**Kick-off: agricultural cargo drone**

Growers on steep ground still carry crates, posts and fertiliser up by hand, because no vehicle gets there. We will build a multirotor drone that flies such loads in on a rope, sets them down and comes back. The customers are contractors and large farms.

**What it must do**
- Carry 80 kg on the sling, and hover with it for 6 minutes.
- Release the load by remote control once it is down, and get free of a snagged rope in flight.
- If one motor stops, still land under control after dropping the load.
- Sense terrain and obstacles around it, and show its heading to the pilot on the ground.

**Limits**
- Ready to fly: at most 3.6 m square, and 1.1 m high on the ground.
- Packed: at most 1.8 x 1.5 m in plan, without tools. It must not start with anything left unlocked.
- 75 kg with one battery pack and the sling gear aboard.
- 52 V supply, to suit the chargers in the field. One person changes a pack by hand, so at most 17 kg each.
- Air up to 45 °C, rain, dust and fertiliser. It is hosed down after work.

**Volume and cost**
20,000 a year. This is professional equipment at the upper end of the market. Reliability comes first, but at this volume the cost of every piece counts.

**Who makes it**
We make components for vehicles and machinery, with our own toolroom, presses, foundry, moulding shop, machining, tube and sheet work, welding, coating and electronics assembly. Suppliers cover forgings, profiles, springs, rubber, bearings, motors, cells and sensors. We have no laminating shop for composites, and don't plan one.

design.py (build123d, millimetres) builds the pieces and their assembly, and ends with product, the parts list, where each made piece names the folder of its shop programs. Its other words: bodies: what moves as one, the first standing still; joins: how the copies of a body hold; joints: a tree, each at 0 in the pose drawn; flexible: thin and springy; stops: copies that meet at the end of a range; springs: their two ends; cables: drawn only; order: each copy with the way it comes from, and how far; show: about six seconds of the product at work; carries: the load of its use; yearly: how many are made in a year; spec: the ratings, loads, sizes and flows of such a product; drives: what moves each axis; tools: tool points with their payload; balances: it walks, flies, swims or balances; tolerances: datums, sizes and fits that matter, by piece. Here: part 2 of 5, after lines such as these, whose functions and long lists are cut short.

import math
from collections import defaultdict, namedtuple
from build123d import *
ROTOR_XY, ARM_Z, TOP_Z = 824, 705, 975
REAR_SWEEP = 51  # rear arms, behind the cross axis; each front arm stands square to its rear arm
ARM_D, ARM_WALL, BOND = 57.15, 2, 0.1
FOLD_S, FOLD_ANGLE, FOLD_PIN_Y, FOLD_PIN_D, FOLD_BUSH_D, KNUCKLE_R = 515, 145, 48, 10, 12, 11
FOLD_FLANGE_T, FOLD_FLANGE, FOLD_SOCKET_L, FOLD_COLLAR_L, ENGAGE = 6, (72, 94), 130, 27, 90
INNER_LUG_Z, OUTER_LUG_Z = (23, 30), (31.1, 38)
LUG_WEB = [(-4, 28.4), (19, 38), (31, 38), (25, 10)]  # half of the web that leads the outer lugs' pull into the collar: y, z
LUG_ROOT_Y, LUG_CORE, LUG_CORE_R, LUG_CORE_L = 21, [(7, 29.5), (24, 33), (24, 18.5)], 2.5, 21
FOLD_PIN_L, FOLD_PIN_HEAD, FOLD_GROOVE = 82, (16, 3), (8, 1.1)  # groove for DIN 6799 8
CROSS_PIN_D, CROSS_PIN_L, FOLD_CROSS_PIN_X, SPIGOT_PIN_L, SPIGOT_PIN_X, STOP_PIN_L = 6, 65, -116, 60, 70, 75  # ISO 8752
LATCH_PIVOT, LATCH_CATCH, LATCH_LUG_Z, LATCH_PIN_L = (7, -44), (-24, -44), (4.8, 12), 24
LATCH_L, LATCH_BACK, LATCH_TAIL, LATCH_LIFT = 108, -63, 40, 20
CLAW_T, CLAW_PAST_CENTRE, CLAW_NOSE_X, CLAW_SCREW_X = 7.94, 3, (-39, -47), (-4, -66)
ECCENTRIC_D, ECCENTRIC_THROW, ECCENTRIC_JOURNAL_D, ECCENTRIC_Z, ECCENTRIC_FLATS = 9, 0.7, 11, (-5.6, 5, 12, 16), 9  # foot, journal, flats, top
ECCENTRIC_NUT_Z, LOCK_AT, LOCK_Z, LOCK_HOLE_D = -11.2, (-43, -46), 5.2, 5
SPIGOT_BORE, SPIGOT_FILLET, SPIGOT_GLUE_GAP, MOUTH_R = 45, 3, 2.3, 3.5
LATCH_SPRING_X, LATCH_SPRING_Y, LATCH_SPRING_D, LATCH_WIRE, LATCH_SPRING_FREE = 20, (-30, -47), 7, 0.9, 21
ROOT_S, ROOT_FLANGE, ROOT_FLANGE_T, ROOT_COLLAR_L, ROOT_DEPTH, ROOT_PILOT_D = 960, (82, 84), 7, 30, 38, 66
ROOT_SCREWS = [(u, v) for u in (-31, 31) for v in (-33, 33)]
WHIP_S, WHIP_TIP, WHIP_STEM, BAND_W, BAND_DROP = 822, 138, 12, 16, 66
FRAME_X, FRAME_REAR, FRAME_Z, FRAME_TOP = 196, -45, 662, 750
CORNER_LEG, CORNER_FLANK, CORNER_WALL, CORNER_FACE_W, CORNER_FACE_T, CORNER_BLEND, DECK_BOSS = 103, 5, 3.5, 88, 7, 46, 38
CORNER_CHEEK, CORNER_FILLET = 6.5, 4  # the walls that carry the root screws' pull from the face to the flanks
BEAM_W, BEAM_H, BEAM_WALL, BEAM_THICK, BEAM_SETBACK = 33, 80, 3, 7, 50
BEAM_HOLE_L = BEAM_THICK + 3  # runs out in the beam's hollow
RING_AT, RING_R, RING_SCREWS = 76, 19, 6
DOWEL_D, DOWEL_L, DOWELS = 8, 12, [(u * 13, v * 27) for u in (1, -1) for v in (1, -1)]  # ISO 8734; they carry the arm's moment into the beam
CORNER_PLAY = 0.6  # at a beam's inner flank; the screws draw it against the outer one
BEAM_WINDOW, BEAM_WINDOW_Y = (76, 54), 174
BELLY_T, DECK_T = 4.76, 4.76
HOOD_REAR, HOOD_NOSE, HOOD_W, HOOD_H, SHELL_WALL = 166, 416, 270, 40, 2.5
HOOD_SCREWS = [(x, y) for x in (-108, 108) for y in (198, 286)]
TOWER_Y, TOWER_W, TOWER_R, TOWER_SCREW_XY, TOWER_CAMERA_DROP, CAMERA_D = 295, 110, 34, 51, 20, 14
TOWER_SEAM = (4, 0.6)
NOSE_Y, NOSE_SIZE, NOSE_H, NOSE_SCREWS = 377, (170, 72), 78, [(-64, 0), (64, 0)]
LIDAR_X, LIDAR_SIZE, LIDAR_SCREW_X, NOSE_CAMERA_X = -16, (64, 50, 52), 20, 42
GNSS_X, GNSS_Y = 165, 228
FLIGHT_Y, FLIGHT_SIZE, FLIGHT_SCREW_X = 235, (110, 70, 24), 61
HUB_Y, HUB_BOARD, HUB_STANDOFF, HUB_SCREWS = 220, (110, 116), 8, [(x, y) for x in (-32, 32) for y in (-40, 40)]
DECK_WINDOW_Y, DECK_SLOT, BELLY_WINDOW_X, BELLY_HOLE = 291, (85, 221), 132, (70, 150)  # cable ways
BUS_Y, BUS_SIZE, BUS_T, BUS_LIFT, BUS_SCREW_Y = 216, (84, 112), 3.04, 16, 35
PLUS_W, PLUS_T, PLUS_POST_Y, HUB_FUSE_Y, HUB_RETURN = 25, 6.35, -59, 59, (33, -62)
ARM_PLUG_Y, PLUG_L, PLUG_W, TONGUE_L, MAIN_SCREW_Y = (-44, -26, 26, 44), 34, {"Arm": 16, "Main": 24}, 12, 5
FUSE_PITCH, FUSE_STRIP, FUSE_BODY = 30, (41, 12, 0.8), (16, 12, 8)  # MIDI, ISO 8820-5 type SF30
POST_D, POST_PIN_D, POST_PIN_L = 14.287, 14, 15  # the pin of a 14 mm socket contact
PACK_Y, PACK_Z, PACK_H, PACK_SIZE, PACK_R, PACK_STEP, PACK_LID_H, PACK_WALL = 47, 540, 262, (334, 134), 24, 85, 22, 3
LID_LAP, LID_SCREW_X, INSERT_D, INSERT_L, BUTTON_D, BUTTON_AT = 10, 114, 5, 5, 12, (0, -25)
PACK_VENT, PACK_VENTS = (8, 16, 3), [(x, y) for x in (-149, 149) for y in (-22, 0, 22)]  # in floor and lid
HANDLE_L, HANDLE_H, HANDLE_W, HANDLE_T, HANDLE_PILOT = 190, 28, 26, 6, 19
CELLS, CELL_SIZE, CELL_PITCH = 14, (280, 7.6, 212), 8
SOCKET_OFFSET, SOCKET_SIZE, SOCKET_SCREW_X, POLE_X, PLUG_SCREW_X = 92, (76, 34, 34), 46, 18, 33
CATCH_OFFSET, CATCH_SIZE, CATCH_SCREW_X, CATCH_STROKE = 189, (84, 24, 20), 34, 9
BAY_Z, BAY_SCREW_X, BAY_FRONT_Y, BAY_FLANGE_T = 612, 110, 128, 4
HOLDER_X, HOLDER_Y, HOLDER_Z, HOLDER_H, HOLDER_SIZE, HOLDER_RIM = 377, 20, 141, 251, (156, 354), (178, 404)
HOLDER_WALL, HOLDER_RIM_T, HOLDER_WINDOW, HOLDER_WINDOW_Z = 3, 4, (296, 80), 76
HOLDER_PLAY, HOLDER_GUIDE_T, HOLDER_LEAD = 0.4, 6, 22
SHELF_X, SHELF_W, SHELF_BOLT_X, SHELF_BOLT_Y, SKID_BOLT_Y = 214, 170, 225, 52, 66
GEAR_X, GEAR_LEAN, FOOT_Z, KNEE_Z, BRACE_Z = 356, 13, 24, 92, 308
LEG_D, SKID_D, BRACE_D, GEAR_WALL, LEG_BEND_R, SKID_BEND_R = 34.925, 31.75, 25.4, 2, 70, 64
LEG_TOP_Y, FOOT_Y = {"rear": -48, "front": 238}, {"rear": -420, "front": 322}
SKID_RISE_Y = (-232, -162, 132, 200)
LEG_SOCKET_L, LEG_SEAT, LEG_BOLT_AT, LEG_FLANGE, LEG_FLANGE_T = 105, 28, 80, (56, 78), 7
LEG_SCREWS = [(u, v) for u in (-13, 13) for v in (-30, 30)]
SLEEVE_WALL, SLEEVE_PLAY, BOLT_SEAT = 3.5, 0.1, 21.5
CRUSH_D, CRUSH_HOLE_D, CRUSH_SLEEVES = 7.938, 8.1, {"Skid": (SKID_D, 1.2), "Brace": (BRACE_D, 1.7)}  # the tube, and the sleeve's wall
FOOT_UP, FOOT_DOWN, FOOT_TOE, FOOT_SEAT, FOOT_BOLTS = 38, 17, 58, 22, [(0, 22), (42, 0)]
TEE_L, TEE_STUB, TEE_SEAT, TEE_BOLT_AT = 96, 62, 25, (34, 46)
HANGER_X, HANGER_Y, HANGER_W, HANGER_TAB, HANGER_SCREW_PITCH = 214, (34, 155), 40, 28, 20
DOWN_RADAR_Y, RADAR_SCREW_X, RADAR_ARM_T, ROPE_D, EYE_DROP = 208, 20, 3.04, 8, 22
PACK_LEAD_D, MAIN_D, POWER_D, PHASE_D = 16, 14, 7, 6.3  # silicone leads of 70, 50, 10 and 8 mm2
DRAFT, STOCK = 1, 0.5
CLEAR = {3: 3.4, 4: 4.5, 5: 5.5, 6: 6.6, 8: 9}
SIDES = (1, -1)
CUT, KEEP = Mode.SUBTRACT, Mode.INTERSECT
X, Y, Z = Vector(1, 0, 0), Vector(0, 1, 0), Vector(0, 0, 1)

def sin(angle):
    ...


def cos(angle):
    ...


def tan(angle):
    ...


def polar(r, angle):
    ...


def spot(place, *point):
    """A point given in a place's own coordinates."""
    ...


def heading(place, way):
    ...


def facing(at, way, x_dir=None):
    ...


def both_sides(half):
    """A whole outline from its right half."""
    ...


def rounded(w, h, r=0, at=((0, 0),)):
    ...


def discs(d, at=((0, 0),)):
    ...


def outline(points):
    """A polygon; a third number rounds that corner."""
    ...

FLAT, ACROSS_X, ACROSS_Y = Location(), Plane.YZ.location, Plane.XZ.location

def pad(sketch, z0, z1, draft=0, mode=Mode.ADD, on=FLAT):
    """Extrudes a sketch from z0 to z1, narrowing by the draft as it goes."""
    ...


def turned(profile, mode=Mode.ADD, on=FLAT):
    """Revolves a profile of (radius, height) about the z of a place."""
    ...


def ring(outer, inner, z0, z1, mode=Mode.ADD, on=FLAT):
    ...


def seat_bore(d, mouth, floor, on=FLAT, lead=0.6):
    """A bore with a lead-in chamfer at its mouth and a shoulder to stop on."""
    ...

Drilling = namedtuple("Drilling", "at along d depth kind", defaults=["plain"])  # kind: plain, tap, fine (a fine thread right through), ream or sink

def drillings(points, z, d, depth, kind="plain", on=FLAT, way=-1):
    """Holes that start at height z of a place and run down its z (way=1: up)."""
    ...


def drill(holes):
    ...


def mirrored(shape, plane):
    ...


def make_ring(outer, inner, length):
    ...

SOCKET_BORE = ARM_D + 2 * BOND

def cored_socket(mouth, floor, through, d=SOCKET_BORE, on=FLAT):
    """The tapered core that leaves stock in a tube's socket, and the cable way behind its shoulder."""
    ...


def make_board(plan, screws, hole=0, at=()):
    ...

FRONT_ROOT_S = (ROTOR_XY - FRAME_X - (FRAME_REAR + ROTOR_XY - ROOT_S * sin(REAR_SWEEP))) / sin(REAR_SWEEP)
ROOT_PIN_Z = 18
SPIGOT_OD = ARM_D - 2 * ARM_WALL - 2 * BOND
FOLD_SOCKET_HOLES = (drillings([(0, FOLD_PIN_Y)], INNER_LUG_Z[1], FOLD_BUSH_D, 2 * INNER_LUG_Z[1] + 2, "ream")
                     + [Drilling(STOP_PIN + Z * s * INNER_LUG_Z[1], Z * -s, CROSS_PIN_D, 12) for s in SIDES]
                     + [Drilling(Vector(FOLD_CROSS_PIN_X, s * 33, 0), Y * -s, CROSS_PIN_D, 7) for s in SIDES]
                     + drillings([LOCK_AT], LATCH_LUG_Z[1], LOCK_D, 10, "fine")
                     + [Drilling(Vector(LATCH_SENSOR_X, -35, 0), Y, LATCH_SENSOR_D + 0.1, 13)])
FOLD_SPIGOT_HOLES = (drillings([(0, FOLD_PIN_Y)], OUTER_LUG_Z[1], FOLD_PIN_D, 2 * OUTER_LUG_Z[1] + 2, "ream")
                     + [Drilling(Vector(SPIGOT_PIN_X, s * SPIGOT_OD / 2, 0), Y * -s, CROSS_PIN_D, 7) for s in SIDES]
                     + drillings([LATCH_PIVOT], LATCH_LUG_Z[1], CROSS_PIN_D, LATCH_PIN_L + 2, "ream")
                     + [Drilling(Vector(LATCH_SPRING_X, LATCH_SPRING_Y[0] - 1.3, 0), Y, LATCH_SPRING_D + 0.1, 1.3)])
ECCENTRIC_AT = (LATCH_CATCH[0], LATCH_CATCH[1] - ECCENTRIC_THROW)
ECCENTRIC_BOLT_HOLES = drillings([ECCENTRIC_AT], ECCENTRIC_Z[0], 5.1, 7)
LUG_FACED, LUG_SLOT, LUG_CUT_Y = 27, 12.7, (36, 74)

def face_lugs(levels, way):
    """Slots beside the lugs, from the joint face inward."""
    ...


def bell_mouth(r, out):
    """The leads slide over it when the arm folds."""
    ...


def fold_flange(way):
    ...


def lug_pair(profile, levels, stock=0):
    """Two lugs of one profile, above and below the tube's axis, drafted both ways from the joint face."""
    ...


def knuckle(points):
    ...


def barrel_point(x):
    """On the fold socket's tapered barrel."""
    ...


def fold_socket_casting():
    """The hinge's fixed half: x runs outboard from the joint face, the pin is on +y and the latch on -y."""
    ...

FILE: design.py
def make_fold_socket():
    with BuildPart() as socket:
        add(fold_socket_casting())
        seat_bore(SOCKET_BORE, -FOLD_SOCKET_L, ENGAGE - FOLD_SOCKET_L, ACROSS_X)
        face_lugs([INNER_LUG_Z[1] + LUG_SLOT / 2], -1)
        pad(discs(ECCENTRIC_JOURNAL_D, [ECCENTRIC_AT]), ECCENTRIC_Z[0], LATCH_LUG_Z[1], mode=CUT)
        pad(discs(ECCENTRIC_JOURNAL_D, [ECCENTRIC_AT]), ECCENTRIC_NUT_Z, -LATCH_LUG_Z[1], mode=CUT)
        drill(FOLD_SOCKET_HOLES + ECCENTRIC_BOLT_HOLES)
    return socket.part


def fold_spigot_casting():
    end, r = FOLD_COLLAR_L + ENGAGE, SPIGOT_OD / 2
    with BuildPart() as spigot:
        fold_flange(1)
        turned([(0, 5), (29.4, 5), (29, FOLD_COLLAR_L + STOCK), (r + 2.2, FOLD_COLLAR_L + STOCK), (r + 1.3, FOLD_COLLAR_L + 1.5), (r + 0.3, end), (0, end)], on=ACROSS_X)
        back = Vector(0, FOLD_PIN_Y) + polar(KNUCKLE_R, 65)
        heel = back + polar(24, -25)
        lug_pair(knuckle([(0, LUG_ROOT_Y), (0, FOLD_PIN_Y), (back.X, back.Y), (heel.X, heel.Y, 6), (heel.X, LUG_ROOT_Y)]), OUTER_LUG_Z, 0.7)
        pad(outline([*LUG_WEB, *[(y, -z) for y, z in reversed(LUG_WEB)]]), 0, heel.X - 0.5, DRAFT, on=ACROSS_X)
        for s in SIDES:
            pad(outline([(y, s * z, LUG_CORE_R) for y, z in LUG_CORE]), 0, LUG_CORE_L, 2, CUT, ACROSS_X)
        lug_pair(outline([(0, -25), (0, -53), (15, -52.5, 6), (24, -25)]), LATCH_LUG_Z)
        pad(rounded(7, 13, at=[(LATCH_SPRING_Y[0] + 2, 0)]), 3, FOLD_COLLAR_L - 1.5, DRAFT, on=ACROSS_X)  # the spring's seat
        bore = SPIGOT_BORE / 2  # cored from both ends, so that the wall is thickest at the shoulder
        turned([*bell_mouth(bore + 2.2, -1), (bore, FOLD_COLLAR_L), (bore + ENGAGE * tan(DRAFT), end), (0, end)], CUT, ACROSS_X)
    return spigot.part


def make_fold_spigot():
    end, r = FOLD_COLLAR_L + ENGAGE, SPIGOT_OD / 2
    with BuildPart() as spigot:
        add(fold_spigot_casting())
        turned([(r, FOLD_COLLAR_L, SPIGOT_FILLET), (r + 5, FOLD_COLLAR_L), (r + 5, end + 1), (r - 2, end + 1), (r, end - 1)], CUT, ACROSS_X)
        face_lugs([OUTER_LUG_Z[0] - LUG_SLOT / 2, OUTER_LUG_Z[1] + LUG_SLOT / 2], 1)
        drill(FOLD_SPIGOT_HOLES)
    return spigot.part


FOLD_PIN_PROFILE = [(0, -FOLD_PIN_L), (FOLD_PIN_D / 2 - 0.8, -FOLD_PIN_L), (FOLD_PIN_D / 2 - 0.02, 1 - FOLD_PIN_L), (FOLD_PIN_D / 2 - 0.02, 0),
                    (FOLD_PIN_HEAD[0] / 2, 0), (FOLD_PIN_HEAD[0] / 2, FOLD_PIN_HEAD[1] - 1), (FOLD_PIN_HEAD[0] / 2 - 1, FOLD_PIN_HEAD[1]), (0, FOLD_PIN_HEAD[1])]
FOLD_GROOVE_Z = -2 * OUTER_LUG_Z[1] - 0.1


def make_fold_pin():
    with BuildPart() as pin:
        turned(FOLD_PIN_PROFILE)
        ring(FOLD_PIN_D + 2, FOLD_GROOVE[0], FOLD_GROOVE_Z - FOLD_GROOVE[1], FOLD_GROOVE_Z, CUT)
    return pin.part


LEVER_PARTING = LATCH_BACK + 3.5
LEVER_HOLES = [Drilling(Vector(x, LATCH_BACK), Y, CLEAR[4], 4.5) for x in CLAW_SCREW_X]


def latch_lever_casting():
    with BuildPart() as lever:
        pad(rounded(80, 8), -LEVER_PARTING, 30, 1.5, on=Pos(LATCH_SPRING_X, 0) * ACROSS_Y)
        pad(outline([(LATCH_TAIL, LEVER_PARTING), (LATCH_TAIL - 1, -39.25), (30, -39.25), (28, LATCH_SPRING_Y[1]), (15.8, LATCH_SPRING_Y[1]), (15.4, LEVER_PARTING)]), -10, 10, mode=KEEP)
        paddle = [(LATCH_TAIL + 1, 9, 3), (-36, 9, 10), (-56, 21, 10), (-LATCH_L, 19, 8)]
        pad(outline([*paddle, *[(u, -v, r) for u, v, r in reversed(paddle)]]), -LEVER_PARTING, -LATCH_BACK, 3, on=ACROSS_Y)
        pad(discs(4.8, [(LATCH_SPRING_X, 0)]), -LATCH_SPRING_Y[1], -LATCH_SPRING_Y[1] - 3, 10, on=ACROSS_Y)
    return lever.part


def make_latch_lever():
    with BuildPart() as lever:
        add(latch_lever_casting())
        drill(LEVER_HOLES)
    return lever.part


def claw_flank(along):
    """On the flank that draws the eccentric in, counted from where it bears when shut."""
    point = Vector(LATCH_CATCH) + polar(ECCENTRIC_D / 2, 180 - CLAW_PAST_CENTRE) + polar(along, 90 - CLAW_PAST_CENTRE)
    return point.X, point.Y


CLAW_OUTLINE = [(15, LEVER_PARTING, 1), (14, -38, 3), (-16, -38, 1), (-18, claw_flank(-7.5)[1], 3), (*claw_flank(-7.5), 3), (*claw_flank(4.5), 4), (-31, -37, 3),
                *[(x, -barrel_point(x)[0], 2) for x in CLAW_NOSE_X], (-52, -49, 6), (-76, -51, 10), (-88, LEVER_PARTING + 3, 2), (-88, LEVER_PARTING, 1)]
CLAW_HOLES = (drillings([LATCH_PIVOT], CLAW_T, CROSS_PIN_D + 0.1, CLAW_T + 2, "ream") + drillings([LOCK_AT], CLAW_T, LOCK_HOLE_D, CLAW_T + 1)
              + [Drilling(Vector(x, LEVER_PARTING, CLAW_T / 2), Y, 4, 8, "tap") for x in CLAW_SCREW_X])


def make_latch_claw():
    """Pressed home, it goes past centre and its nose meets the barrel, so the arm's load holds it shut; the plunger then drops into its hole."""
    return make_plate(CLAW_OUTLINE, CLAW_T, {}, holes=CLAW_HOLES)


ECCENTRIC_R, ECCENTRIC_BORE = ECCENTRIC_JOURNAL_D / 2 - 0.05, 5.2


def make_latch_eccentric():
    """Turned by its flats until the joint faces press, and clamped by its bolt: it takes up tolerance and wear."""
    foot, journal, flats, top = ECCENTRIC_Z
    with BuildPart() as eccentric:
        pad(discs(ECCENTRIC_D, [(0, ECCENTRIC_THROW)]), foot, journal)
        pad(discs(2 * ECCENTRIC_R), journal, top)
        pad(rounded(4, 12, at=[(s * (ECCENTRIC_FLATS / 2 + 2), 0) for s in SIDES]), flats, top, mode=CUT)
        Hole(ECCENTRIC_BORE / 2)
    return eccentric.part


def make_latch_spring():
    return make_ring(LATCH_SPRING_D, LATCH_SPRING_D - 2 * LATCH_WIRE, LATCH_SPRING_Y[0] - LATCH_SPRING_Y[1])


ROOT_FLANGE_HOLES = drillings(ROOT_SCREWS, ROOT_FLANGE_T, CLEAR[6], ROOT_FLANGE_T + 1)
ROOT_HOLES = ROOT_FLANGE_HOLES + [Drilling(Vector(s * 34.5, 0, ROOT_PIN_Z), X * -s, CROSS_PIN_D, 8) for s in SIDES]


def root_socket_casting():
    end = -ROOT_DEPTH - 3
    with BuildPart() as socket:
        pad(rounded(*ROOT_FLANGE, 9), 0, ROOT_FLANGE_T, 1.5)
        turned([(0, end), (ROOT_PILOT_D / 2 - 0.9, end), (ROOT_PILOT_D / 2 - 0.1, 0), (37, 0), (37, ROOT_FLANGE_T), (34.6, ROOT_FLANGE_T + 3, 2),
                (34, ROOT_COLLAR_L, 1.5), (0, ROOT_COLLAR_L)])
        cored_socket(ROOT_COLLAR_L, -ROOT_DEPTH, end)
    return socket.part


def make_root_socket():
    with BuildPart() as socket:
        add(root_socket_casting())
        seat_bore(SOCKET_BORE, ROOT_COLLAR_L, -ROOT_DEPTH)
        drill(ROOT_HOLES)
    return socket.part


def make_antenna_band():
    r = ARM_D / 2 + BOND
    with BuildPart() as band:
        for s in SIDES:
            pad(discs(ARM_D + 8), 0, s * BAND_W / 2, 2)
            pad(outline(both_sides([(5, 3 - BAND_DROP), (16, -27)])), 0, s * 2, 2)
        ring(12, 0, r + 1, BAND_DROP, on=ACROSS_Y)
        turned([(0, -BAND_W / 2), (r + 0.1, -BAND_W / 2), (r, 0), (r + 0.1, BAND_W / 2), (0, BAND_W / 2)], CUT)
        seat = BAND_DROP - WHIP_STEM - 0.5
        turned([(0, BAND_DROP), (3.65, BAND_DROP), (3.54, seat), (2.1, seat), (1.8, r - 1), (0, r - 1)], CUT, ACROSS_Y)  # the antenna's seat, and the way for its lead
    return band.part


# ---------------------------------------------------------------- centre frame

ROOT_FACE = Vector(ROTOR_XY - FRAME_X, -ROTOR_XY - FRAME_REAR) - polar(ROOT_S, -REAR_SWEEP)  # from where two beams' centre lines cross
FRAME_FRONT = ROTOR_XY - FRONT_ROOT_S * cos(REAR_SWEEP) - ROOT_FACE.X
FRAME_MID = (FRAME_FRONT + FRAME_REAR) / 2
CROSSING = Rot(0, 0, REAR_SWEEP) * Pos(-ROOT_FACE)  # in the corner, whose x is the arm's axis; its beams leave along -x and +y of this place
CORNER_LOW, CORNER_HIGH = FRAME_Z - ARM_Z, FRAME_TOP - ARM_Z
CORNER_HALF = BEAM_W / 2 + CORNER_FLANK
BELLY_Z, DECK_TOP = FRAME_Z - BELLY_T, FRAME_TOP + DECK_T


RING = [(RING_R * sin(360 * k / RING_SCREWS), RING_R * cos(360 * k / RING_SCREWS)) for k in range(RING_SCREWS)]


def flank_holes(points, centre, along, out, half_width, d, depth, kind="plain"):
    """Holes at one end of a beam, square to its sloping flank."""
    normal, slope = out * cos(DRAFT) + Z * sin(DRAFT), Z * cos(DRAFT) - out * sin(DRAFT)
    middle = centre + out * (BEAM_W / 2 + CORNER_LOW * tan(DRAFT)) + normal * (half_width - BEAM_W / 2)
    return [Drilling(middle + along * u + slope * v, -normal, d, depth, kind) for u, v in points]


def corner_flank_holes(points, *hole):
    return [one for along, out in ((-X, -Y), (Y, X))
            for one in flank_holes(points, spot(CROSSING, along * RING_AT), heading(CROSSING, along), heading(CROSSING, out), CORNER_HALF, *hole)]


CORNER_RINGS = corner_flank_holes(RING, CLEAR[6], CORNER_FLANK + 1)
CORNER_DOWELS = corner_flank_holes(DOWELS, DOWEL_D, CORNER_FLANK + BEAM_HOLE_L, "ream")  # H7, through corner and beam in one stroke
DECK_BOSSES = [(-DECK_BOSS, 0), (0, DECK_BOSS)]
CORNER_FACE_HOLES = drillings(ROOT_SCREWS, 0, 6, 12, "tap", ACROSS_X)


def corner_holes(hand):
    holes = CORNER_RINGS + CORNER_DOWELS + drillings(DECK_BOSSES, CORNER_HIGH, 4, 10, "tap", CROSSING)
    return [h._replace(at=Vector(h.at.X, hand * h.at.Y, h.at.Z), along=Vector(h.along.X, hand * h.along.Y, h.along.Z)) for h in holes]


def corner_plan(wall, cheek, face, r, leg):
    w = CORNER_HALF - wall
    left, right = (ROOT_FACE + polar(face, -REAR_SWEEP) + polar(s * (CORNER_FACE_W / 2 - cheek), 90 - REAR_SWEEP) for s in (-1, 1))
    blend, back = CORNER_BLEND - 0.8 * wall, min(w, BEAM_W / 2 + CORNER_WALL) + CORNER_PLAY
    return outline([(-leg, -w), (-blend, -w, 12), (left.X, left.Y, r), (right.X, right.Y, r), (w, blend, 12), (w, leg), (-back, leg), (-back, back, 10 + wall), (-leg, back)])


def corner_room(hand):
    if hand < 0:
        return mirrored(corner_room(1), Plane.XZ)
    roof = CORNER_HIGH - CORNER_WALL
    with BuildPart() as room:
        pad(corner_plan(CORNER_FLANK - 0.02, CORNER_CHEEK, -CORNER_FACE_T, CORNER_FILLET, CORNER_LEG + 5), CORNER_LOW, roof, DRAFT, on=CROSSING)
        pad(discs(11, DECK_BOSSES), roof, roof - 4.5, 5, CUT, CROSSING)
        pad(rounded(24, 28, at=[(-73, 0)]), CORNER_LOW, 26, 2)  # cable way into the bay
    return room.part


def corner_shell(hand):
    if hand < 0:
        return mirrored(corner_shell(1), Plane.XZ)
    with BuildPart() as corner:
        pad(corner_plan(0, 0, 1.8, 7, CORNER_LEG), CORNER_LOW, CORNER_HIGH, DRAFT, on=CROSSING)
        fillet(corner.edges().group_by(Axis.Z)[-1], 2.5)
        add(corner_room(1), mode=CUT)
    return corner.part


def corner_casting(hand):
    with BuildPart() as corner:
        add(corner_shell(hand))
        pad(discs(ROOT_PILOT_D - 1), 2, -CORNER_FACE_T - 3, 2, CUT, ACROSS_X)
    return corner.part


def make_corner(hand):
    with BuildPart() as corner:
        add(corner_casting(hand))
        split(bisect_by=Plane.YZ, keep=Keep.BOTTOM)
        ring(ROOT_PILOT_D, 0, -CORNER_FACE_T - 3, 1, CUT, ACROSS_X)
        drill(CORNER_FACE_HOLES + corner_holes(hand))
    return corner.part


BEAM_TOP_HALF = BEAM_W / 2 - BEAM_H * tan(DRAFT)
BEAM_OUTSIDE = both_sides([(BEAM_W / 2, CORNER_LOW, 1), (BEAM_TOP_HALF, CORNER_LOW + BEAM_H, 3)])
BEAM_INSIDE = [(BEAM_W / 2 - BEAM_THICK, CORNER_LOW + BEAM_THICK, 2), (BEAM_TOP_HALF - BEAM_THICK, CORNER_LOW + BEAM_H - BEAM_WALL, 2),
               (BEAM_WALL - BEAM_TOP_HALF, CORNER_LOW + BEAM_H - BEAM_WALL, 2), (BEAM_WALL - BEAM_W / 2, CORNER_LOW + BEAM_THICK, 2)]
BEAM_SPAN = {"cross": 2 * FRAME_X, "side": FRAME_FRONT - FRAME_REAR}
HANGER_SCREW_Y = [y + s * HANGER_SCREW_PITCH / 2 for y in HANGER_Y for s in SIDES]


def beam_holes(kind, side=1):
    """A beam lies along x, with its thick flank outward, to +y."""
    holes = [hole for s in SIDES for points, d, cut in ((RING, 6, "tap"), (DOWELS, DOWEL_D, "ream"))
             for hole in flank_holes(points, X * s * (BEAM_SPAN[kind] / 2 - RING_AT), X, Y, BEAM_W / 2, d, BEAM_HOLE_L, cut)]
    under = [(s * BAY_SCREW_X, 0) for s in SIDES] if kind == "cross" else [(side * (FRAME_MID - y), 0) for y in HANGER_SCREW_Y]
    return holes + drillings(under, CORNER_LOW, 5, BEAM_HOLE_L, "tap", way=1)


def beam_datums(kind):
    """Underside, outer flank and one end: the loose beam has no dowel holes yet."""
    return {"datums": [[0, 0, CORNER_LOW], [0, (BEAM_W / 2 + BEAM_TOP_HALF) / 2, CORNER_LOW + BEAM_H / 2],
                       [BEAM_SPAN[kind] / 2 - BEAM_SETBACK, 0, CORNER_LOW + BEAM_THICK / 2]]}


def make_beam(kind, side=1):
    half = BEAM_SPAN[kind] / 2 - BEAM_SETBACK
    with BuildPart() as beam:
        pad(outline(BEAM_OUTSIDE), -half, half, on=ACROSS_X)
        pad(outline(BEAM_INSIDE), -half, half, mode=CUT, on=ACROSS_X)
        if kind == "side":
            pad(rounded(*BEAM_WINDOW, 10, [(side * (FRAME_MID - BEAM_WINDOW_Y), 0)]), 0, BEAM_W, mode=CUT, on=ACROSS_Y)
        drill(beam_holes(kind, side))
    return beam.part


def gear_point(side, y, z):
    return Vector(side * (GEAR_X - (z - FOOT_Z) * tan(GEAR_LEAN)), y, z)


def gear_slope(side):
    return Vector(-side * sin(GEAR_LEAN), 0, cos(GEAR_LEAN))


def leg_line(side, end):
    """Where a leg meets the belly, and the way up along it."""
    top = gear_point(side, LEG_TOP_Y[end], BELLY_Z)
    return top, (top - gear_point(side, FOOT_Y[end], KNEE_Z)).normalized()


def leg_lean(end):
    return leg_line(1, end)[1].get_angle(Z)


def leg_flange(side, end):
    top, up = leg_line(side, end)
    return facing(top, Z, Vector(up.X, up.Y, 0))


def plan_of(point):
    return point.X, point.Y


BELLY_OUTLINE = both_sides([(150, -67, 12), (186, -105, 7), (255, -50, 7), (243, -8, 12), (218, 12, 12), (218, 182, 12), (252, 212, 12), (256, 308, 7), (201, 376, 7), (150, 340, 12)])
BAY_SCREWS = [(s * BAY_SCREW_X, y) for y in (FRAME_REAR, BAY_FRONT_Y) for s in SIDES]
FRONT_BEAM_SCREWS = [(s * BAY_SCREW_X, FRAME_FRONT) for s in SIDES]
HANGER_SCREWS = [(s * FRAME_X, y) for s in SIDES for y in HANGER_SCREW_Y]
BUS_SCREWS = [(0, BUS_Y + s * BUS_SCREW_Y) for s in SIDES]
BELLY_PUNCHED = {CLEAR[5]: BAY_SCREWS + FRONT_BEAM_SCREWS + HANGER_SCREWS + BUS_SCREWS, 12: [(s * BELLY_HOLE[0], BELLY_HOLE[1]) for s in SIDES]}
BELLY_WINDOWS = [(PACK_SIZE[0] + 2, PACK_SIZE[1] + 2, PACK_R, (0, PACK_Y)), *[(64, 44, 10, (s * BELLY_WINDOW_X, BUS_Y)) for s in SIDES]]
BELLY_SINKS = [hole for s in SIDES for end in FOOT_Y for hole in drillings([plan_of(spot(leg_flange(s, end), *p)) for p in LEG_SCREWS], BELLY_T, CLEAR[5], BELLY_T + 1, "sink")]


def make_plate(points, t, punched, windows=(), holes=()):
    with BuildPart() as plate:
        with BuildSketch():
            add(outline(points))
            for d, centres in punched.items():
                add(discs(d, centres), mode=CUT)
            for w, h, r, centre in windows:
                add(rounded(w, h, r, [centre]), mode=CUT)
        extrude(amount=t)
        if holes:
            drill(holes)
    return plate.part


def make_belly_plate():
    return make_plate(BELLY_OUTLINE, BELLY_T, BELLY_PUNCHED, BELLY_WINDOWS, BELLY_SINKS)


SOCKET_Y = PACK_Y + SOCKET_OFFSET
DECK_OUTLINE = both_sides([(30, SOCKET_Y + 11, 8), (30, 118, 5),  # the notch passes the bus's two posts
                           (177, 118, 20), (177, -18, 5), (211, -18, 5), (211, 300, 20), (178, 333, 20), (135, 338, 10), (88, HOOD_NOSE, 20)])
DECK_SCREWS = [(s * x, y) for s in SIDES for x, y in ((FRAME_X, FRAME_REAR + DECK_BOSS), (FRAME_X, FRAME_FRONT - DECK_BOSS), (FRAME_X - DECK_BOSS, FRAME_FRONT))]
FLIGHT_SCREWS = [(s * FLIGHT_SCREW_X, FLIGHT_Y) for s in SIDES]
DECK_PUNCHED = {CLEAR[4]: DECK_SCREWS, 12.5: [(s * GNSS_X, GNSS_Y) for s in SIDES]}
DECK_WINDOWS = [(100, 24, 10, (8, NOSE_Y - 14)), (80, 16, 7, (0, DECK_WINDOW_Y)), *[(12, 24, 5, (s * DECK_SLOT[0], DECK_SLOT[1])) for s in SIDES]]
SOCKET_SCREWS, CATCH_SCREWS = [(s * SOCKET_SCREW_X, SOCKET_Y) for s in SIDES], [(-CATCH_OFFSET, PACK_Y + s * CATCH_SCREW_X) for s in SIDES]
DECK_HOLES = (drillings(HOOD_SCREWS + FLIGHT_SCREWS + SOCKET_SCREWS + CATCH_SCREWS, DECK_T, 4, DECK_T + 2, "tap")
              + drillings([(x, HUB_Y + y) for x, y in HUB_SCREWS], DECK_T, 3, DECK_T + 2, "tap")
              + drillings([(x, NOSE_Y + y) for x, y in NOSE_SCREWS], DECK_T, 4, DECK_T + 2, "tap"))


def make_deck_plate():
    return make_plate(DECK_OUTLINE, DECK_T, DECK_PUNCHED, DECK_WINDOWS, DECK_HOLES)


POST_Y, TONGUE_X = SOCKET_Y - BUS_Y, (BUS_SIZE[0] - TONGUE_L) / 2
TONGUE_SCREWS = {kind: [(s * TONGUE_X, y) for s in SIDES for y in rows] for kind, rows in (("Arm", ARM_PLUG_Y), ("Main", (-MAIN_SCREW_Y, MAIN_SCREW_Y)))}
BUS_OUTLINE = [(BUS_SIZE[0] / 2, BUS_SIZE[1] / 2, 4), (-BUS_SIZE[0] / 2, BUS_SIZE[1] / 2, 4), (-BUS_SIZE[0] / 2, -BUS_SIZE[1] / 2, 4), (-12, -BUS_SIZE[1] / 2, 4),
               (-9, PLUS_POST_Y - 9, 4), (8, POST_Y - 10, 4), (BUS_SIZE[0] / 2, POST_Y - 10, 12)]
BUS_PUNCHED = {CLEAR[5]: [(0, y) for y in (BUS_SCREW_Y, -BUS_SCREW_Y, PLUS_POST_Y)], CLEAR[6]: [(POLE_X, POST_Y)]}
BUS_HOLES = drillings(TONGUE_SCREWS["Arm"] + TONGUE_SCREWS["Main"], BUS_T, CLEAR[5], BUS_T + 1) + drillings([HUB_RETURN], BUS_T, 4, BUS_T + 2, "tap")
PLUS_FLANK = [(PLUS_W / 2, -11, 4), (BUS_SIZE[0] / 2, -11, 3), (BUS_SIZE[0] / 2, 11, 3), (PLUS_W / 2, 11, 4), (PLUS_W / 2, HUB_FUSE_Y + 7, 4)]
PLUS_OUTLINE = [*both_sides(PLUS_FLANK), (-PLUS_W / 2, PLUS_POST_Y + 3, 4), (-POLE_X - 14, POST_Y - 2, 8), (-POLE_X, POST_Y - 16, 8), (PLUS_W / 2, PLUS_POST_Y - 2, 4)]
PLUS_SCREWS = [(0, PLUS_POST_Y), *TONGUE_SCREWS["Main"]]
FUSE_SCREWS = [(s * (TONGUE_X - FUSE_PITCH), y) for s in SIDES for y in (*ARM_PLUG_Y, HUB_FUSE_Y)]
PLUS_HOLES = (drillings(PLUS_SCREWS, PLUS_T, CLEAR[5], PLUS_T + 1) + drillings([(-POLE_X, POST_Y)], PLUS_T, CLEAR[6], PLUS_T + 1)
              + drillings(FUSE_SCREWS, PLUS_T, 5, PLUS_T + 2, "tap"))
BUS_Z = FRAME_Z + BUS_LIFT
BUS_TOP = {-1: BUS_Z + BUS_T, 1: BUS_Z + BUS_T + BUS_LIFT + PLUS_T}  # by pole
POST_HOLES = drillings([(0, 0)], 0, 6, 15, "tap", way=1)


def make_bus_plate():
    return make_plate(BUS_OUTLINE, BUS_T, BUS_PUNCHED, holes=BUS_HOLES)


def make_plus_bar():
    return make_plate(PLUS_OUTLINE, PLUS_T, {}, holes=PLUS_HOLES)

def post_profile(pole):
    top, r = DECK_TOP + POST_PIN_L - BUS_TOP[pole], POST_PIN_D / 2
    return [(r - 1, top), (r, top - 1), (r, top - POST_PIN_L - 2), (POST_D / 2, top - POST_PIN_L - 2)]


def make_post(pole):
    """Stands on the bus; the centre pack's socket is plugged onto the pair."""
    with BuildPart() as post:
        turned([(0, post_profile(pole)[0][1]), *post_profile(pole), (POST_D / 2, 0), (0, 0)])
        drill(POST_HOLES)
    return post.part


def make_hub_board():
    return make_board(rounded(*HUB_BOARD, 3), HUB_SCREWS)


def shell(plan, height, draft, edge, wall=SHELL_WALL):
    """A cup that stands on z = 0 and closes at height; plan(inset) gives its rim."""
    way = 1 if height > 0 else -1
    for inset, mode in ((0, Mode.ADD), (wall, CUT)):
        with BuildPart() as body:
            pad(plan(inset / cos(draft)), 0, height - way * inset, draft)
            fillet(body.edges().group_by(Axis.Z)[-1 if way > 0 else 0], edge - inset)
        add(body.part, mode=mode)


def screw_wells(centres, top, foot, d, on=FLAT):
    """Wells that bring screw heads from a shell's top down to the part under it."""
    well = 2 * d + 1.5 + 2 * (top - foot) * tan(DRAFT)
    pad(discs(well + 4, centres), top - 1, foot, DRAFT, on=on)
    pad(discs(well, centres), top, foot + SHELL_WALL, DRAFT, CUT, on)
    pad(discs(CLEAR[d], centres), foot, foot + SHELL_WALL, mode=CUT, on=on)


TOWER_SCREWS = [(u * TOWER_SCREW_XY, v * TOWER_SCREW_XY) for u in SIDES for v in SIDES]
RADAR_SCREWS = [(s * RADAR_SCREW_X, 0) for s in SIDES]
TOWER_H = TOP_Z - DECK_TOP - HOOD_H


def make_hood():
    """Closed against rain; the flight controller gives its heat to the deck."""
    def plan(inset):
        with BuildSketch() as rim:
            add(outline(both_sides([(HOOD_W / 2, HOOD_REAR, 26), (HOOD_W / 2, 336, 40), (87, HOOD_NOSE - 1, 26)])))
            if inset:
                offset(amount=-inset)
        return rim.sketch

    tower = Pos(0, TOWER_Y)
    with BuildPart() as hood:
        shell(plan, HOOD_H, 14, 8)
        screw_wells(HOOD_SCREWS, HOOD_H, 0, 4)
        pad(discs(CLEAR[4], TOWER_SCREWS + RADAR_SCREWS), HOOD_H - 4, HOOD_H, mode=CUT, on=tower)
        pad(rounded(44, 16, 6, [(0, s * 36) for s in SIDES]), HOOD_H - 4, HOOD_H, mode=CUT, on=tower)
    return hood.part


def tower_camera(turn):
    """On the tower's corner, looking out."""
    z = TOWER_H - TOWER_CAMERA_DROP
    reach = math.sqrt(2) * (TOWER_W / 2 - TOWER_R) + TOWER_R - z * tan(DRAFT)
    return facing(polar(reach, turn) + Z * z, polar(1, turn))


TOWER_CAMERAS = [tower_camera(45 + 90 * k) for k in range(4)]
TOWER_HOLES = [hole for place in TOWER_CAMERAS for hole in drillings([(0, 0)], 0, CAMERA_D, 5, on=place)]


def tower_moulding():
    with BuildPart() as tower:
        shell(lambda inset: rounded(TOWER_W - 2 * inset, TOWER_W - 2 * inset, TOWER_R - inset), TOWER_H, DRAFT, 10)
        for s in SIDES:  # the seam down its back and front
            for z, width in ((0, TOWER_SEAM[0]), (TOWER_H - 11, 1)):
                with BuildSketch(Plane.XY.offset(z)):
                    with Locations((0, s * (TOWER_W / 2 - z * tan(DRAFT)))):
                        Rectangle(width, 2 * TOWER_SEAM[1])
            loft(ruled=True)
        with BuildPart():
            pad(rounded(TOWER_W + 10, TOWER_W + 10, 12), 0, 3, 3)
            pad(rounded(TOWER_W - 3, TOWER_W - 3, TOWER_R - 1.5), 0, 3, mode=CUT)
            pad(discs(CLEAR[4], TOWER_SCREWS), 0, 3, mode=CUT)
    return tower.part


def make_tower():
    with BuildPart() as tower:
        add(tower_moulding())
        drill(TOWER_HOLES)
    return tower.part


NOSE_FLOOR = SHELL_WALL - NOSE_H
NOSE_EYE_Z = NOSE_FLOOR + LIDAR_SIZE[2] / 2 + 4
LIDAR_SCREWS = [(LIDAR_X + s * LIDAR_SCREW_X, 0) for s in SIDES]


def nose_shell():
    with BuildPart() as nose:
        shell(lambda inset: rounded(NOSE_SIZE[0] - 2 * inset, NOSE_SIZE[1] - 2 * inset, 24 - inset), -NOSE_H, 2, 8)
        screw_wells(NOSE_SCREWS, NOSE_H, 0, 4, Rot(180, 0, 0))
        pad(discs(CLEAR[4], LIDAR_SCREWS), -NOSE_H, NOSE_FLOOR, mode=CUT)
    return nose.part


def make_nose():
    with BuildPart() as nose:
        add(nose_shell())
        pad(rounded(54, 34, 6, [(LIDAR_X, NOSE_EYE_Z)]), -NOSE_SIZE[1] / 2, -28, 1, CUT, ACROSS_Y)
        pad(discs(CAMERA_D, [(NOSE_CAMERA_X, NOSE_EYE_Z)]), -NOSE_SIZE[1] / 2, -28, mode=CUT, on=ACROSS_Y)
    return nose.part


# ---------------------------------------------------------------- pack, bay and holders

CASE_H = PACK_H - PACK_LID_H
PACK_DRAFT, PACK_LEDGE = 0.6, 4
PACK_SEAT = DECK_TOP - PACK_Z  # the level of socket and catch, above the pack's floor
PLUG_SCREWS = [(s * PLUG_SCREW_X, SOCKET_OFFSET) for s in SIDES]
HANDLE_SCREWS = [(s * (HANDLE_L / 2 - 12), 0) for s in SIDES]


def pack_plan(inset):
    return rounded(PACK_SIZE[0] - 2 * inset, PACK_SIZE[1] - 2 * inset, PACK_R - inset)


PACK_WAIST = (CASE_H - PACK_STEP) * tan(PACK_DRAFT) + PACK_LEDGE


def lid_screw_holes(reach, z, d, wall):
    return [Drilling(Vector(u * LID_SCREW_X, s * reach, z), Y * -s, d, wall + 1) for s in SIDES for u in SIDES]


LID_HALF = PACK_SIZE[1] / 2 + PACK_WALL + 0.2
CASE_HOLES, LID_HOLES = lid_screw_holes(PACK_SIZE[1] / 2, CASE_H - LID_LAP / 2, INSERT_D, INSERT_L), lid_screw_holes(LID_HALF, LID_LAP / 2, CLEAR[4], PACK_WALL)


def pack_case_moulding():
    with BuildPart() as case:
        pad(pack_plan(0), CASE_H, PACK_STEP, PACK_DRAFT)
        pad(pack_plan(PACK_WAIST), PACK_STEP, 0, PACK_DRAFT)
        fillet(case.edges().group_by(Axis.Z)[0], 4)
        pad(rounded(4, PACK_SIZE[1] - 2 * PACK_WAIST + 3), PACK_STEP, 4, PACK_DRAFT)  # guide rib
        pad(pack_plan(PACK_WALL), CASE_H, PACK_STEP + PACK_WALL, PACK_DRAFT, CUT)
        pad(pack_plan(PACK_WAIST + PACK_WALL), PACK_STEP + PACK_WALL, PACK_WALL, PACK_DRAFT, CUT)
        w, t = CELL_SIZE[0] / 2 + 0.3, (CELLS * CELL_PITCH) / 2 + 0.1  # ribs that locate the cells
        pad(rounded(2.2, 2 * t - 20, at=[(s * (w + 1.1), 0) for s in SIDES]), PACK_WALL, 14, DRAFT)
        pad(rounded(2.2, 3, at=[(x, s * (t + 1.5)) for s in SIDES for x in (-LID_SCREW_X, LID_SCREW_X)]), PACK_WALL, 14, DRAFT)
        pad(rounded(*PACK_VENT, PACK_VENTS), 0, PACK_WALL, 2, CUT)
        for hole in CASE_HOLES:  # ribs behind the lid's inserts
            for z in (PACK_STEP + 1, CASE_H):
                lean = (CASE_H - z) * tan(PACK_DRAFT)
                with BuildSketch(Plane.XY.offset(z)):
                    with Locations(plan_of(hole.at + hole.along * (lean + INSERT_L - 1.5))):
                        Rectangle(9 + 2 * lean, 3.2)
            loft(ruled=True)
        for s in SIDES:  # ledges for the catch
            pad(rounded(40, 4, at=[(0, PACK_SEAT + 3.6)]), s * (PACK_SIZE[0] / 2 - 1), s * (PACK_SIZE[0] / 2 + 7), 1, on=ACROSS_X)
    return case.part


def make_pack_case():
    with BuildPart() as case:
        add(pack_case_moulding())
        drill(CASE_HOLES)
    return case.part


def pack_lid_moulding():
    def plan(inset):
        x, y, w, nose = PACK_SIZE[0] / 2 + 3.2 - inset, PACK_SIZE[1] / 2 + 3.2 - inset, SOCKET_SIZE[0] / 2 + 6 - inset, SOCKET_OFFSET + 23 - inset
        return outline(both_sides([(x, -y, PACK_R + 3.2 - inset), (x, y, PACK_R + 3.2 - inset), (w, y, 4 + inset), (w, nose, 10 - inset)]))

    with BuildPart() as lid:  # its skirt laps the case by LID_LAP
        shell(plan, PACK_LID_H + LID_LAP, 1, 6, PACK_WALL)
        roof = PACK_LID_H + LID_LAP - PACK_WALL
        pad(rounded(2.4, PACK_SIZE[1] + 2, at=[(s * x, 0) for s in SIDES for x in (70, 96, 134)]), roof + 0.5, LID_LAP, 0.5)
        pad(rounded(44, 26, 8, [(u * 132, v * 46) for u in SIDES for v in SIDES]), roof + PACK_WALL, roof + PACK_WALL + 1.2, 20)  # corner bumpers
        pad(discs(CLEAR[4], PLUG_SCREWS + HANDLE_SCREWS), roof, roof + PACK_WALL, mode=CUT)
        for openings in (rounded(*PACK_VENT, PACK_VENTS), discs(BUTTON_D + 2, [BUTTON_AT])):
            pad(openings, roof + PACK_WALL, roof, 2, CUT)
    return lid.part


def make_pack_lid():
    with BuildPart() as lid:
        add(pack_lid_moulding())
        drill(LID_HOLES)
    return lid.part


def make_pack_handle():
    half = HANDLE_L / 2
    with BuildPart() as handle:
        arch = [(half - 4, 0), (half, 0), (half - 2, HANDLE_H - 6, 5), (half - 40, HANDLE_H, 40)]
        under = [(half - 41, HANDLE_H - HANDLE_T, 30), (half - 5.5, HANDLE_H - 9.8, 2)]
        for s in SIDES:
            pad(outline(both_sides([*under, *arch])), 0, s * HANDLE_W / 2, 0.5)
            for v in SIDES:
                pad(outline([(v * (half - 3), 0), (v * (half - 4), HANDLE_H - 8), (v * (half - 26), HANDLE_H - 5), (v * (half - 17), 0)]), 0, s * 1.5, 2)
        for x, _ in HANDLE_SCREWS:
            ring(9.6, 0, 0, 7.5 - HANDLE_H, on=Pos(x, 0) * ACROSS_Y)
            pad(discs(3.4), 0, -HANDLE_PILOT, 0.5, CUT, Pos(x, 0) * ACROSS_Y)
    return handle.part


BAY_H, BAY_LEDGE = BELLY_Z - BAY_Z, PACK_Z + PACK_STEP - BELLY_Z


def make_pack_bay():
    """Hangs under the belly plate; the pack's step stands on its ledge."""
    screws = [(x, y - PACK_Y) for x, y in BAY_SCREWS]
    with BuildPart() as bay:
        pad(pack_plan(-4.5), 0, BAY_LEDGE - 3.5, DRAFT)
        pad(pack_plan(PACK_WAIST - 4), BAY_LEDGE - 3.5, -BAY_H, DRAFT)
        pad(rounded(2 * BAY_SCREW_X + 24, BAY_FRONT_Y - FRAME_REAR + 18, 8, [(0, (BAY_FRONT_Y + FRAME_REAR) / 2 - PACK_Y)]), 0, -BAY_FLANGE_T, 2)
        pad(rounded(3, PACK_SIZE[1] + 20, at=[(x, 0) for x in (-95, -6, 6, 95)]), -BAY_FLANGE_T, BAY_LEDGE - 2, DRAFT)
        pad(pack_plan(-1), 0, BAY_LEDGE, DRAFT, CUT)
        pad(pack_plan(PACK_WAIST - 0.6), BAY_LEDGE, -BAY_H, DRAFT, CUT)
        pad(rounded(5.5, PACK_SIZE[1] - 2 * PACK_WAIST + 4.2), BAY_LEDGE, -BAY_H, DRAFT, CUT)
        pad(discs(CLEAR[5], screws), 0, -BAY_FLANGE_T, mode=CUT)
    return bay.part


SKID_TOP_Z = HOLDER_Z - SKID_D / 2
SKID_BOLTS = [(gear_point(1, 0, SKID_TOP_Z).X - HOLDER_X, s * SKID_BOLT_Y) for s in SIDES]
SHELF_BOLTS = [(SHELF_BOLT_X - HOLDER_X, s * SHELF_BOLT_Y) for s in SIDES]
HOLDER_FITTINGS = [(-SOCKET_OFFSET, s * SOCKET_SCREW_X) for s in SIDES] + [(s * CATCH_SCREW_X, -CATCH_OFFSET) for s in SIDES]
HOLDER_NECK = HOLDER_H - HOLDER_RIM_T


def shelf_under(x):
    """The underside of the rim along the holder's inner side, drafted toward the shelf's edge."""
    return HOLDER_NECK - (x + HOLDER_X - SHELF_X - 0.3) * tan(PACK_DRAFT)


def holder_window(side, mode):
    pad(rounded(*HOLDER_WINDOW, 6, [(0, HOLDER_WINDOW_Z + 3)]), side * HOLDER_SIZE[0] / 2, side * (HOLDER_SIZE[0] / 2 - 12), DRAFT, mode, ACROSS_X)


def holder_guide():
    """A rib beside a corner, with x from the centre of the pack's corner radius: it follows the pack's foot, step and body."""
    def reach(z, inset):
        return PACK_R + HOLDER_PLAY - inset - (CASE_H - z) * tan(PACK_DRAFT), HOLDER_H - PACK_SEAT + z

    def wall(z):
        return PACK_R + 6 - (HOLDER_H - z) * tan(PACK_DRAFT), z

    floor = PACK_SEAT - HOLDER_H + HOLDER_WALL
    with BuildPart() as guide:
        pad(rounded(100, HOLDER_GUIDE_T), HOLDER_WALL, HOLDER_H, 0.5)
        pad(outline([reach(floor, PACK_LEDGE), reach(PACK_STEP - 16, PACK_LEDGE), reach(PACK_STEP - 2, 0), reach(PACK_SEAT - HOLDER_LEAD, 0),
                     wall(HOLDER_H), wall(HOLDER_WALL)]), -HOLDER_GUIDE_T, HOLDER_GUIDE_T, mode=KEEP, on=ACROSS_Y)
    return guide.part


def make_holder():
    """x points away from the aircraft."""
    (w, length), shelf = HOLDER_SIZE, SHELF_X - HOLDER_X
    rim_x, rim_y = HOLDER_RIM[0] / 2, HOLDER_RIM[1] / 2
    rim = outline([(rim_x, -rim_y, 10), (rim_x, rim_y - 10, 10), (-rim_x, rim_y - 10, 10), (-rim_x, SHELF_W / 2, 8), (shelf, SHELF_W / 2, 6),
                   (shelf, -SHELF_W / 2, 6), (-rim_x, -SHELF_W / 2, 8), (-rim_x, -rim_y, 10)])
    with BuildPart() as holder:
        pad(rounded(w - 8, length - 6, 12), HOLDER_NECK, 0, PACK_DRAFT)
        pad(rim, HOLDER_H, HOLDER_NECK, 3)
        pad(rounded(5.5, length + 4, at=[(x, 0) for x in (-56, -32, 32, 56)]), HOLDER_NECK, 6, 0.5)  # ribs down the ends
        for x in (-20, 20):  # gussets under the rim
            pad(outline(both_sides([(length / 2 - 5, HOLDER_NECK - 34), (rim_y - 13, HOLDER_NECK)])), x - 1.2, x + 1.2, on=ACROSS_X)
        for s in SIDES:  # posts, sill and sloping band of each long side
            side = Rot(0, 0, 90 - 90 * s) * ACROSS_X
            posts = [(v * (HOLDER_WINDOW[0] / 2 + 8), HOLDER_NECK / 2 + 1) for v in SIDES]
            pad(rounded(3, HOLDER_NECK, at=posts), w / 2 - 8, w / 2 + 1, DRAFT, on=side)
            pad(rounded(HOLDER_WINDOW[0] + 16, 3, at=[(0, 4), (0, 30)]), w / 2 - 8, w / 2, DRAFT, on=side)
            top = HOLDER_WINDOW_Z + HOLDER_WINDOW[1] / 2
            band = outline([(s * (w / 2 - 7), top + 6), (s * (w / 2 - 0.5), top + 6.3), (s * (w / 2 - 0.5), top + 9), (s * (w / 2 - 7), top + 44)])
            pad(band, -HOLDER_WINDOW[0] / 2, HOLDER_WINDOW[0] / 2, on=ACROSS_Y)  # it ends short of the posts
        with BuildPart():
            pad(outline([(shelf + 0.3, HOLDER_NECK), (5 - w / 2, HOLDER_NECK), (5 - w / 2, shelf_under(5 - w / 2))]), -SHELF_W, SHELF_W, on=ACROSS_Y)
            pad(rim, HOLDER_H, HOLDER_NECK - 2, 3, KEEP)
        with BuildPart():  # gussets under the shelf
            pad(rounded(4, 200, at=[(v * y, HOLDER_NECK) for v in SIDES for y in (34, SHELF_W / 2 - 6)]), 6 - w / 2, shelf, 0.6, on=ACROSS_X)
            pad(outline([(6 - w / 2, HOLDER_NECK + 1), (shelf + 3, HOLDER_NECK + 1), (shelf + 3, HOLDER_NECK - 22), (6 - w / 2, HOLDER_NECK - 90)]), -SHELF_W, SHELF_W, mode=KEEP, on=ACROSS_Y)
        pad(rounded(w - 8 - 2 * HOLDER_WALL, length - 6 - 2 * HOLDER_WALL, 9), HOLDER_H, HOLDER_WALL, PACK_DRAFT, CUT)
        pad(rounded(w - 16, 3, at=[(0, y) for y in (-120, 0, 120)]), HOLDER_WALL, HOLDER_H - PACK_SEAT, 0.6)  # a pack stands on these
        guide = holder_guide()
        for u in SIDES:
            for v in SIDES:
                corner = Pos(u * (PACK_SIZE[1] / 2 - PACK_R), v * (PACK_SIZE[0] / 2 - PACK_R))
                add(corner * Rot(0, 0, 90 * v) * guide)
                add(corner * Pos(-u, 9 * v) * Rot(0, 0, 90 - 90 * u) * guide)  # beyond the window, where the pack's corner has begun
        pad(rounded(14, 4.5, 1.5, [(s * 28, rim_y - 22) for s in SIDES]), HOLDER_H, HOLDER_H + 22, 2)  # lead-in horns
        for s in SIDES:
            holder_window(s, CUT)
        pad(rounded(60, 84, 10, [(10, s * 60) for s in SIDES]), 0, HOLDER_WALL, mode=CUT)  # drains
        pad(discs(CLEAR[5], SKID_BOLTS), 0, HOLDER_WALL, mode=CUT)
        pad(discs(CLEAR[5], SHELF_BOLTS), HOLDER_NECK - 1, HOLDER_H, mode=CUT)
        pad(discs(MAIN_D + 2, [(-SOCKET_OFFSET, s * POLE_X) for s in SIDES]), HOLDER_NECK - 1, HOLDER_H, 2, CUT)  # for the socket's leads
        pad(discs(CLEAR[4], HOLDER_FITTINGS), HOLDER_NECK - 1, HOLDER_H, mode=CUT)
    return holder.part


# ---------------------------------------------------------------- landing gear

LEG_BORE = LEG_D + 2 * SLEEVE_PLAY
LEG_SOCKET_D = 43


def leg_socket_face(end):
    """The flange's face in the socket, whose z runs up the leg."""
    return Rot(0, -leg_lean(end), 0)


def leg_socket_holes(end):
    return (drillings(LEG_SCREWS, 0, 5, LEG_FLANGE_T + 2, "tap", leg_socket_face(end))
            + [Drilling(Vector(0, s * LEG_SOCKET_D / 2, -LEG_BOLT_AT), Y * -s, CLEAR[5], 6) for s in SIDES])


def leg_socket_casting(end):
    face, r = Plane(leg_socket_face(end)), LEG_SOCKET_D / 2
    with BuildPart() as socket:
        pad(rounded(LEG_FLANGE[0], LEG_FLANGE[1], 14), 25, -40, 0.7)
        split(bisect_by=face.offset(-LEG_FLANGE_T), keep=Keep.TOP)
        turned([(0, 20), (r + (20 + LEG_BOLT_AT) * tan(0.7), 20), (r - (LEG_SOCKET_L - LEG_BOLT_AT) * tan(0.7), -LEG_SOCKET_L), (0, -LEG_SOCKET_L)])
        split(bisect_by=face, keep=Keep.BOTTOM)
        cored_socket(-LEG_SOCKET_L, -LEG_SEAT, 3 - LEG_SEAT, LEG_BORE)
        turned([(0, 20), (19, 20), (18, 3 - LEG_SEAT, 1.5), (0, 3 - LEG_SEAT)], CUT)
    return socket.part


def make_leg_socket(end):
    with BuildPart() as socket:
        add(leg_socket_casting(end))
        seat_bore(LEG_BORE, -LEG_SOCKET_L, -LEG_SEAT)
        drill(leg_socket_holes(end))
    return socket.part


def leg_socket_place(side, end):
    return leg_flange(side, end) * leg_socket_face(end).inverse()


def gear_plane(side):
    """x runs forward and y up the slope, from the skid's low ends."""
    return facing(gear_point(side, 0, FOOT_Z), Y.cross(gear_slope(side)), Y)


def up_slope(z):
    return (z - FOOT_Z) / cos(GEAR_LEAN)


def leg_path(end):
    top, knee = Vector(LEG_TOP_Y[end], up_slope(BELLY_Z)), Vector(FOOT_Y[end], up_slope(KNEE_Z))
    return [top + (knee - top).normalized() * LEG_SEAT, knee, Vector(FOOT_Y[end], -FOOT_DOWN)]


SKID_PATH = [Vector(y, up_slope(z)) for y, z in zip((FOOT_Y["rear"] + FOOT_SEAT, *SKID_RISE_Y, FOOT_Y["front"] - FOOT_SEAT), (FOOT_Z, FOOT_Z, SKID_TOP_Z, SKID_TOP_Z, FOOT_Z, FOOT_Z))]


def foot_place(side, end):
    return gear_plane(side) * Pos(FOOT_Y[end], 0) * Rot(0, 180 * (end == "front"), 0)


def tee_place(side):
    """y runs up the rear leg, and the brace leaves near +x."""
    top, up = leg_line(side, "rear")
    normal = (X * -side).cross(up).normalized()
    return facing(top - up * ((top.Z - BRACE_Z) / up.Z), normal, up.cross(normal))


TEE_ANGLE = 90 - leg_line(1, "rear")[1].get_angle(-X)
TEE_STUB_AXIS = facing((0, 0, 0), polar(1, TEE_ANGLE), Z)
TEE_BOLTS = [(0, TEE_BOLT_AT[0]), plan_of(polar(TEE_BOLT_AT[1], TEE_ANGLE))]
BRACE_HALF = tee_place(1).position.X
UP_LEG = facing((0, 0, 0), Y, Z)


def cross_hole(centre, way, d, near=CLEAR[5], far=CLEAR[5]):
    return [Drilling(centre + way * s * d / 2, way * -s, size, GEAR_WALL + 2) for s, size in zip(SIDES, (near, far))]


def sleeve_length(kind):
    r = CRUSH_SLEEVES[kind][0] / 2
    return r + math.sqrt((r - GEAR_WALL) ** 2 - (CRUSH_D / 2) ** 2)


def make_crush_sleeve(kind):
    """Stands on a tube's lower wall, flush with its top, so that the bolt can't flatten the tube."""
    return make_ring(CRUSH_D, CRUSH_D - 2 * CRUSH_SLEEVES[kind][1], sleeve_length(kind))


def leg_holes(side, end):
    to_leg = gear_plane(side).inverse()
    socket, tee = to_leg * leg_socket_place(side, end), to_leg * tee_place(side)
    holes = cross_hole(spot(socket, 0, 0, -LEG_BOLT_AT), heading(socket, Y), LEG_D) + cross_hole(Vector(FOOT_Y[end], FOOT_BOLTS[0][1]), Z, LEG_D)
    return holes + (cross_hole(spot(tee, *TEE_BOLTS[0]), heading(tee, Z), LEG_D) if end == "rear" else [])


def skid_holes(side):
    upright = heading(gear_plane(side).inverse(), Z)
    ends = [Vector(FOOT_Y["rear"] + FOOT_BOLTS[1][0], 0), Vector(FOOT_Y["front"] - FOOT_BOLTS[1][0], 0)]
    return ([hole for at in ends for hole in cross_hole(at, Z, SKID_D)]
            + [hole for s in SIDES for hole in cross_hole(Vector(HOLDER_Y + s * SKID_BOLT_Y, up_slope(SKID_TOP_Z)), upright, SKID_D, CRUSH_HOLE_D)])


def bent_tube(path, d, radius, holes):
    with BuildPart() as tube:
        with BuildLine():
            FilletPolyline(*path, radius=radius)
        with BuildSketch(Plane(origin=path[0], z_dir=path[1] - path[0], x_dir=Z.cross(path[1] - path[0]))):
            Circle(d / 2)
            Circle(d / 2 - GEAR_WALL, mode=CUT)
        sweep()
        drill(holes)
    return tube.part


def make_leg(side, end):
    return bent_tube(leg_path(end), LEG_D, LEG_BEND_R, leg_holes(side, end))


def make_skid(side):
    return bent_tube(SKID_PATH, SKID_D, SKID_BEND_R, skid_holes(side))


BRACE_BOLT_WAY = heading(tee_place(1), Z)
BRACE_HOLES = ([hole for s in SIDES for hole in cross_hole(X * s * (BRACE_HALF - TEE_BOLT_AT[1]), BRACE_BOLT_WAY, BRACE_D)]
               + [hole for at in RADAR_SCREWS for hole in cross_hole(Vector(at), Z, BRACE_D, CRUSH_HOLE_D, CLEAR[4])])


def make_brace():
    with BuildPart() as brace:
        ring(BRACE_D, BRACE_D - 2 * GEAR_WALL, TEE_SEAT - BRACE_HALF, BRACE_HALF - TEE_SEAT, on=ACROSS_X)
        drill(BRACE_HOLES)
    return brace.part


def moulded_bore(d, floor, mouth, on, mode=CUT):
    r = d / 2 + SLEEVE_PLAY / 2
    turned([(0, floor), (r, floor), (r + abs(mouth - floor) * tan(0.5), mouth), (0, mouth)], mode, on)


def bolt_bosses(centres):
    for s in SIDES:
        pad(discs(14, centres), 0, s * BOLT_SEAT, 2)


def bolt_holes(centres):
    return drillings(centres, BOLT_SEAT, CLEAR[5], 2 * BOLT_SEAT + 1)


def foot_moulding():
    leg, skid = LEG_D / 2 + SLEEVE_WALL, SKID_D / 2 + SLEEVE_WALL
    with BuildPart() as foot:
        turned([(0, -FOOT_DOWN - 4.5), (leg + 1.5, -FOOT_DOWN - 3.5, 4), (leg + 1.5, -2), (leg, 4), (leg, FOOT_UP), (0, FOOT_UP)], on=UP_LEG)
        ring(2 * skid, 0, 0, FOOT_TOE, on=facing((0, 0, 0), X, Z))
        for x in (28, 52):  # wear ribs
            turned([(0, x - 2), (skid, x - 2), (skid + 2.5, x - 1), (skid + 2.5, x + 1), (skid, x + 2), (0, x + 2)], on=facing((0, 0, 0), X, Z))
        for s in SIDES:
            pad(outline([(10, 10), (FOOT_TOE - 2, 10), (FOOT_TOE - 2, skid + 1), (leg + 1, FOOT_UP - 3), (10, FOOT_UP - 3)]), 0, s * 2, 3)
        bolt_bosses(FOOT_BOLTS)
        moulded_bore(LEG_D, -FOOT_DOWN, FOOT_UP, UP_LEG)
        moulded_bore(SKID_D, FOOT_SEAT, FOOT_TOE, ACROSS_X)
        moulded_bore(SKID_D - 2 * GEAR_WALL, 8, FOOT_SEAT, ACROSS_X)
    return foot.part


def make_foot():
    with BuildPart() as foot:
        add(foot_moulding())
        drill(bolt_holes(FOOT_BOLTS))
    return foot.part
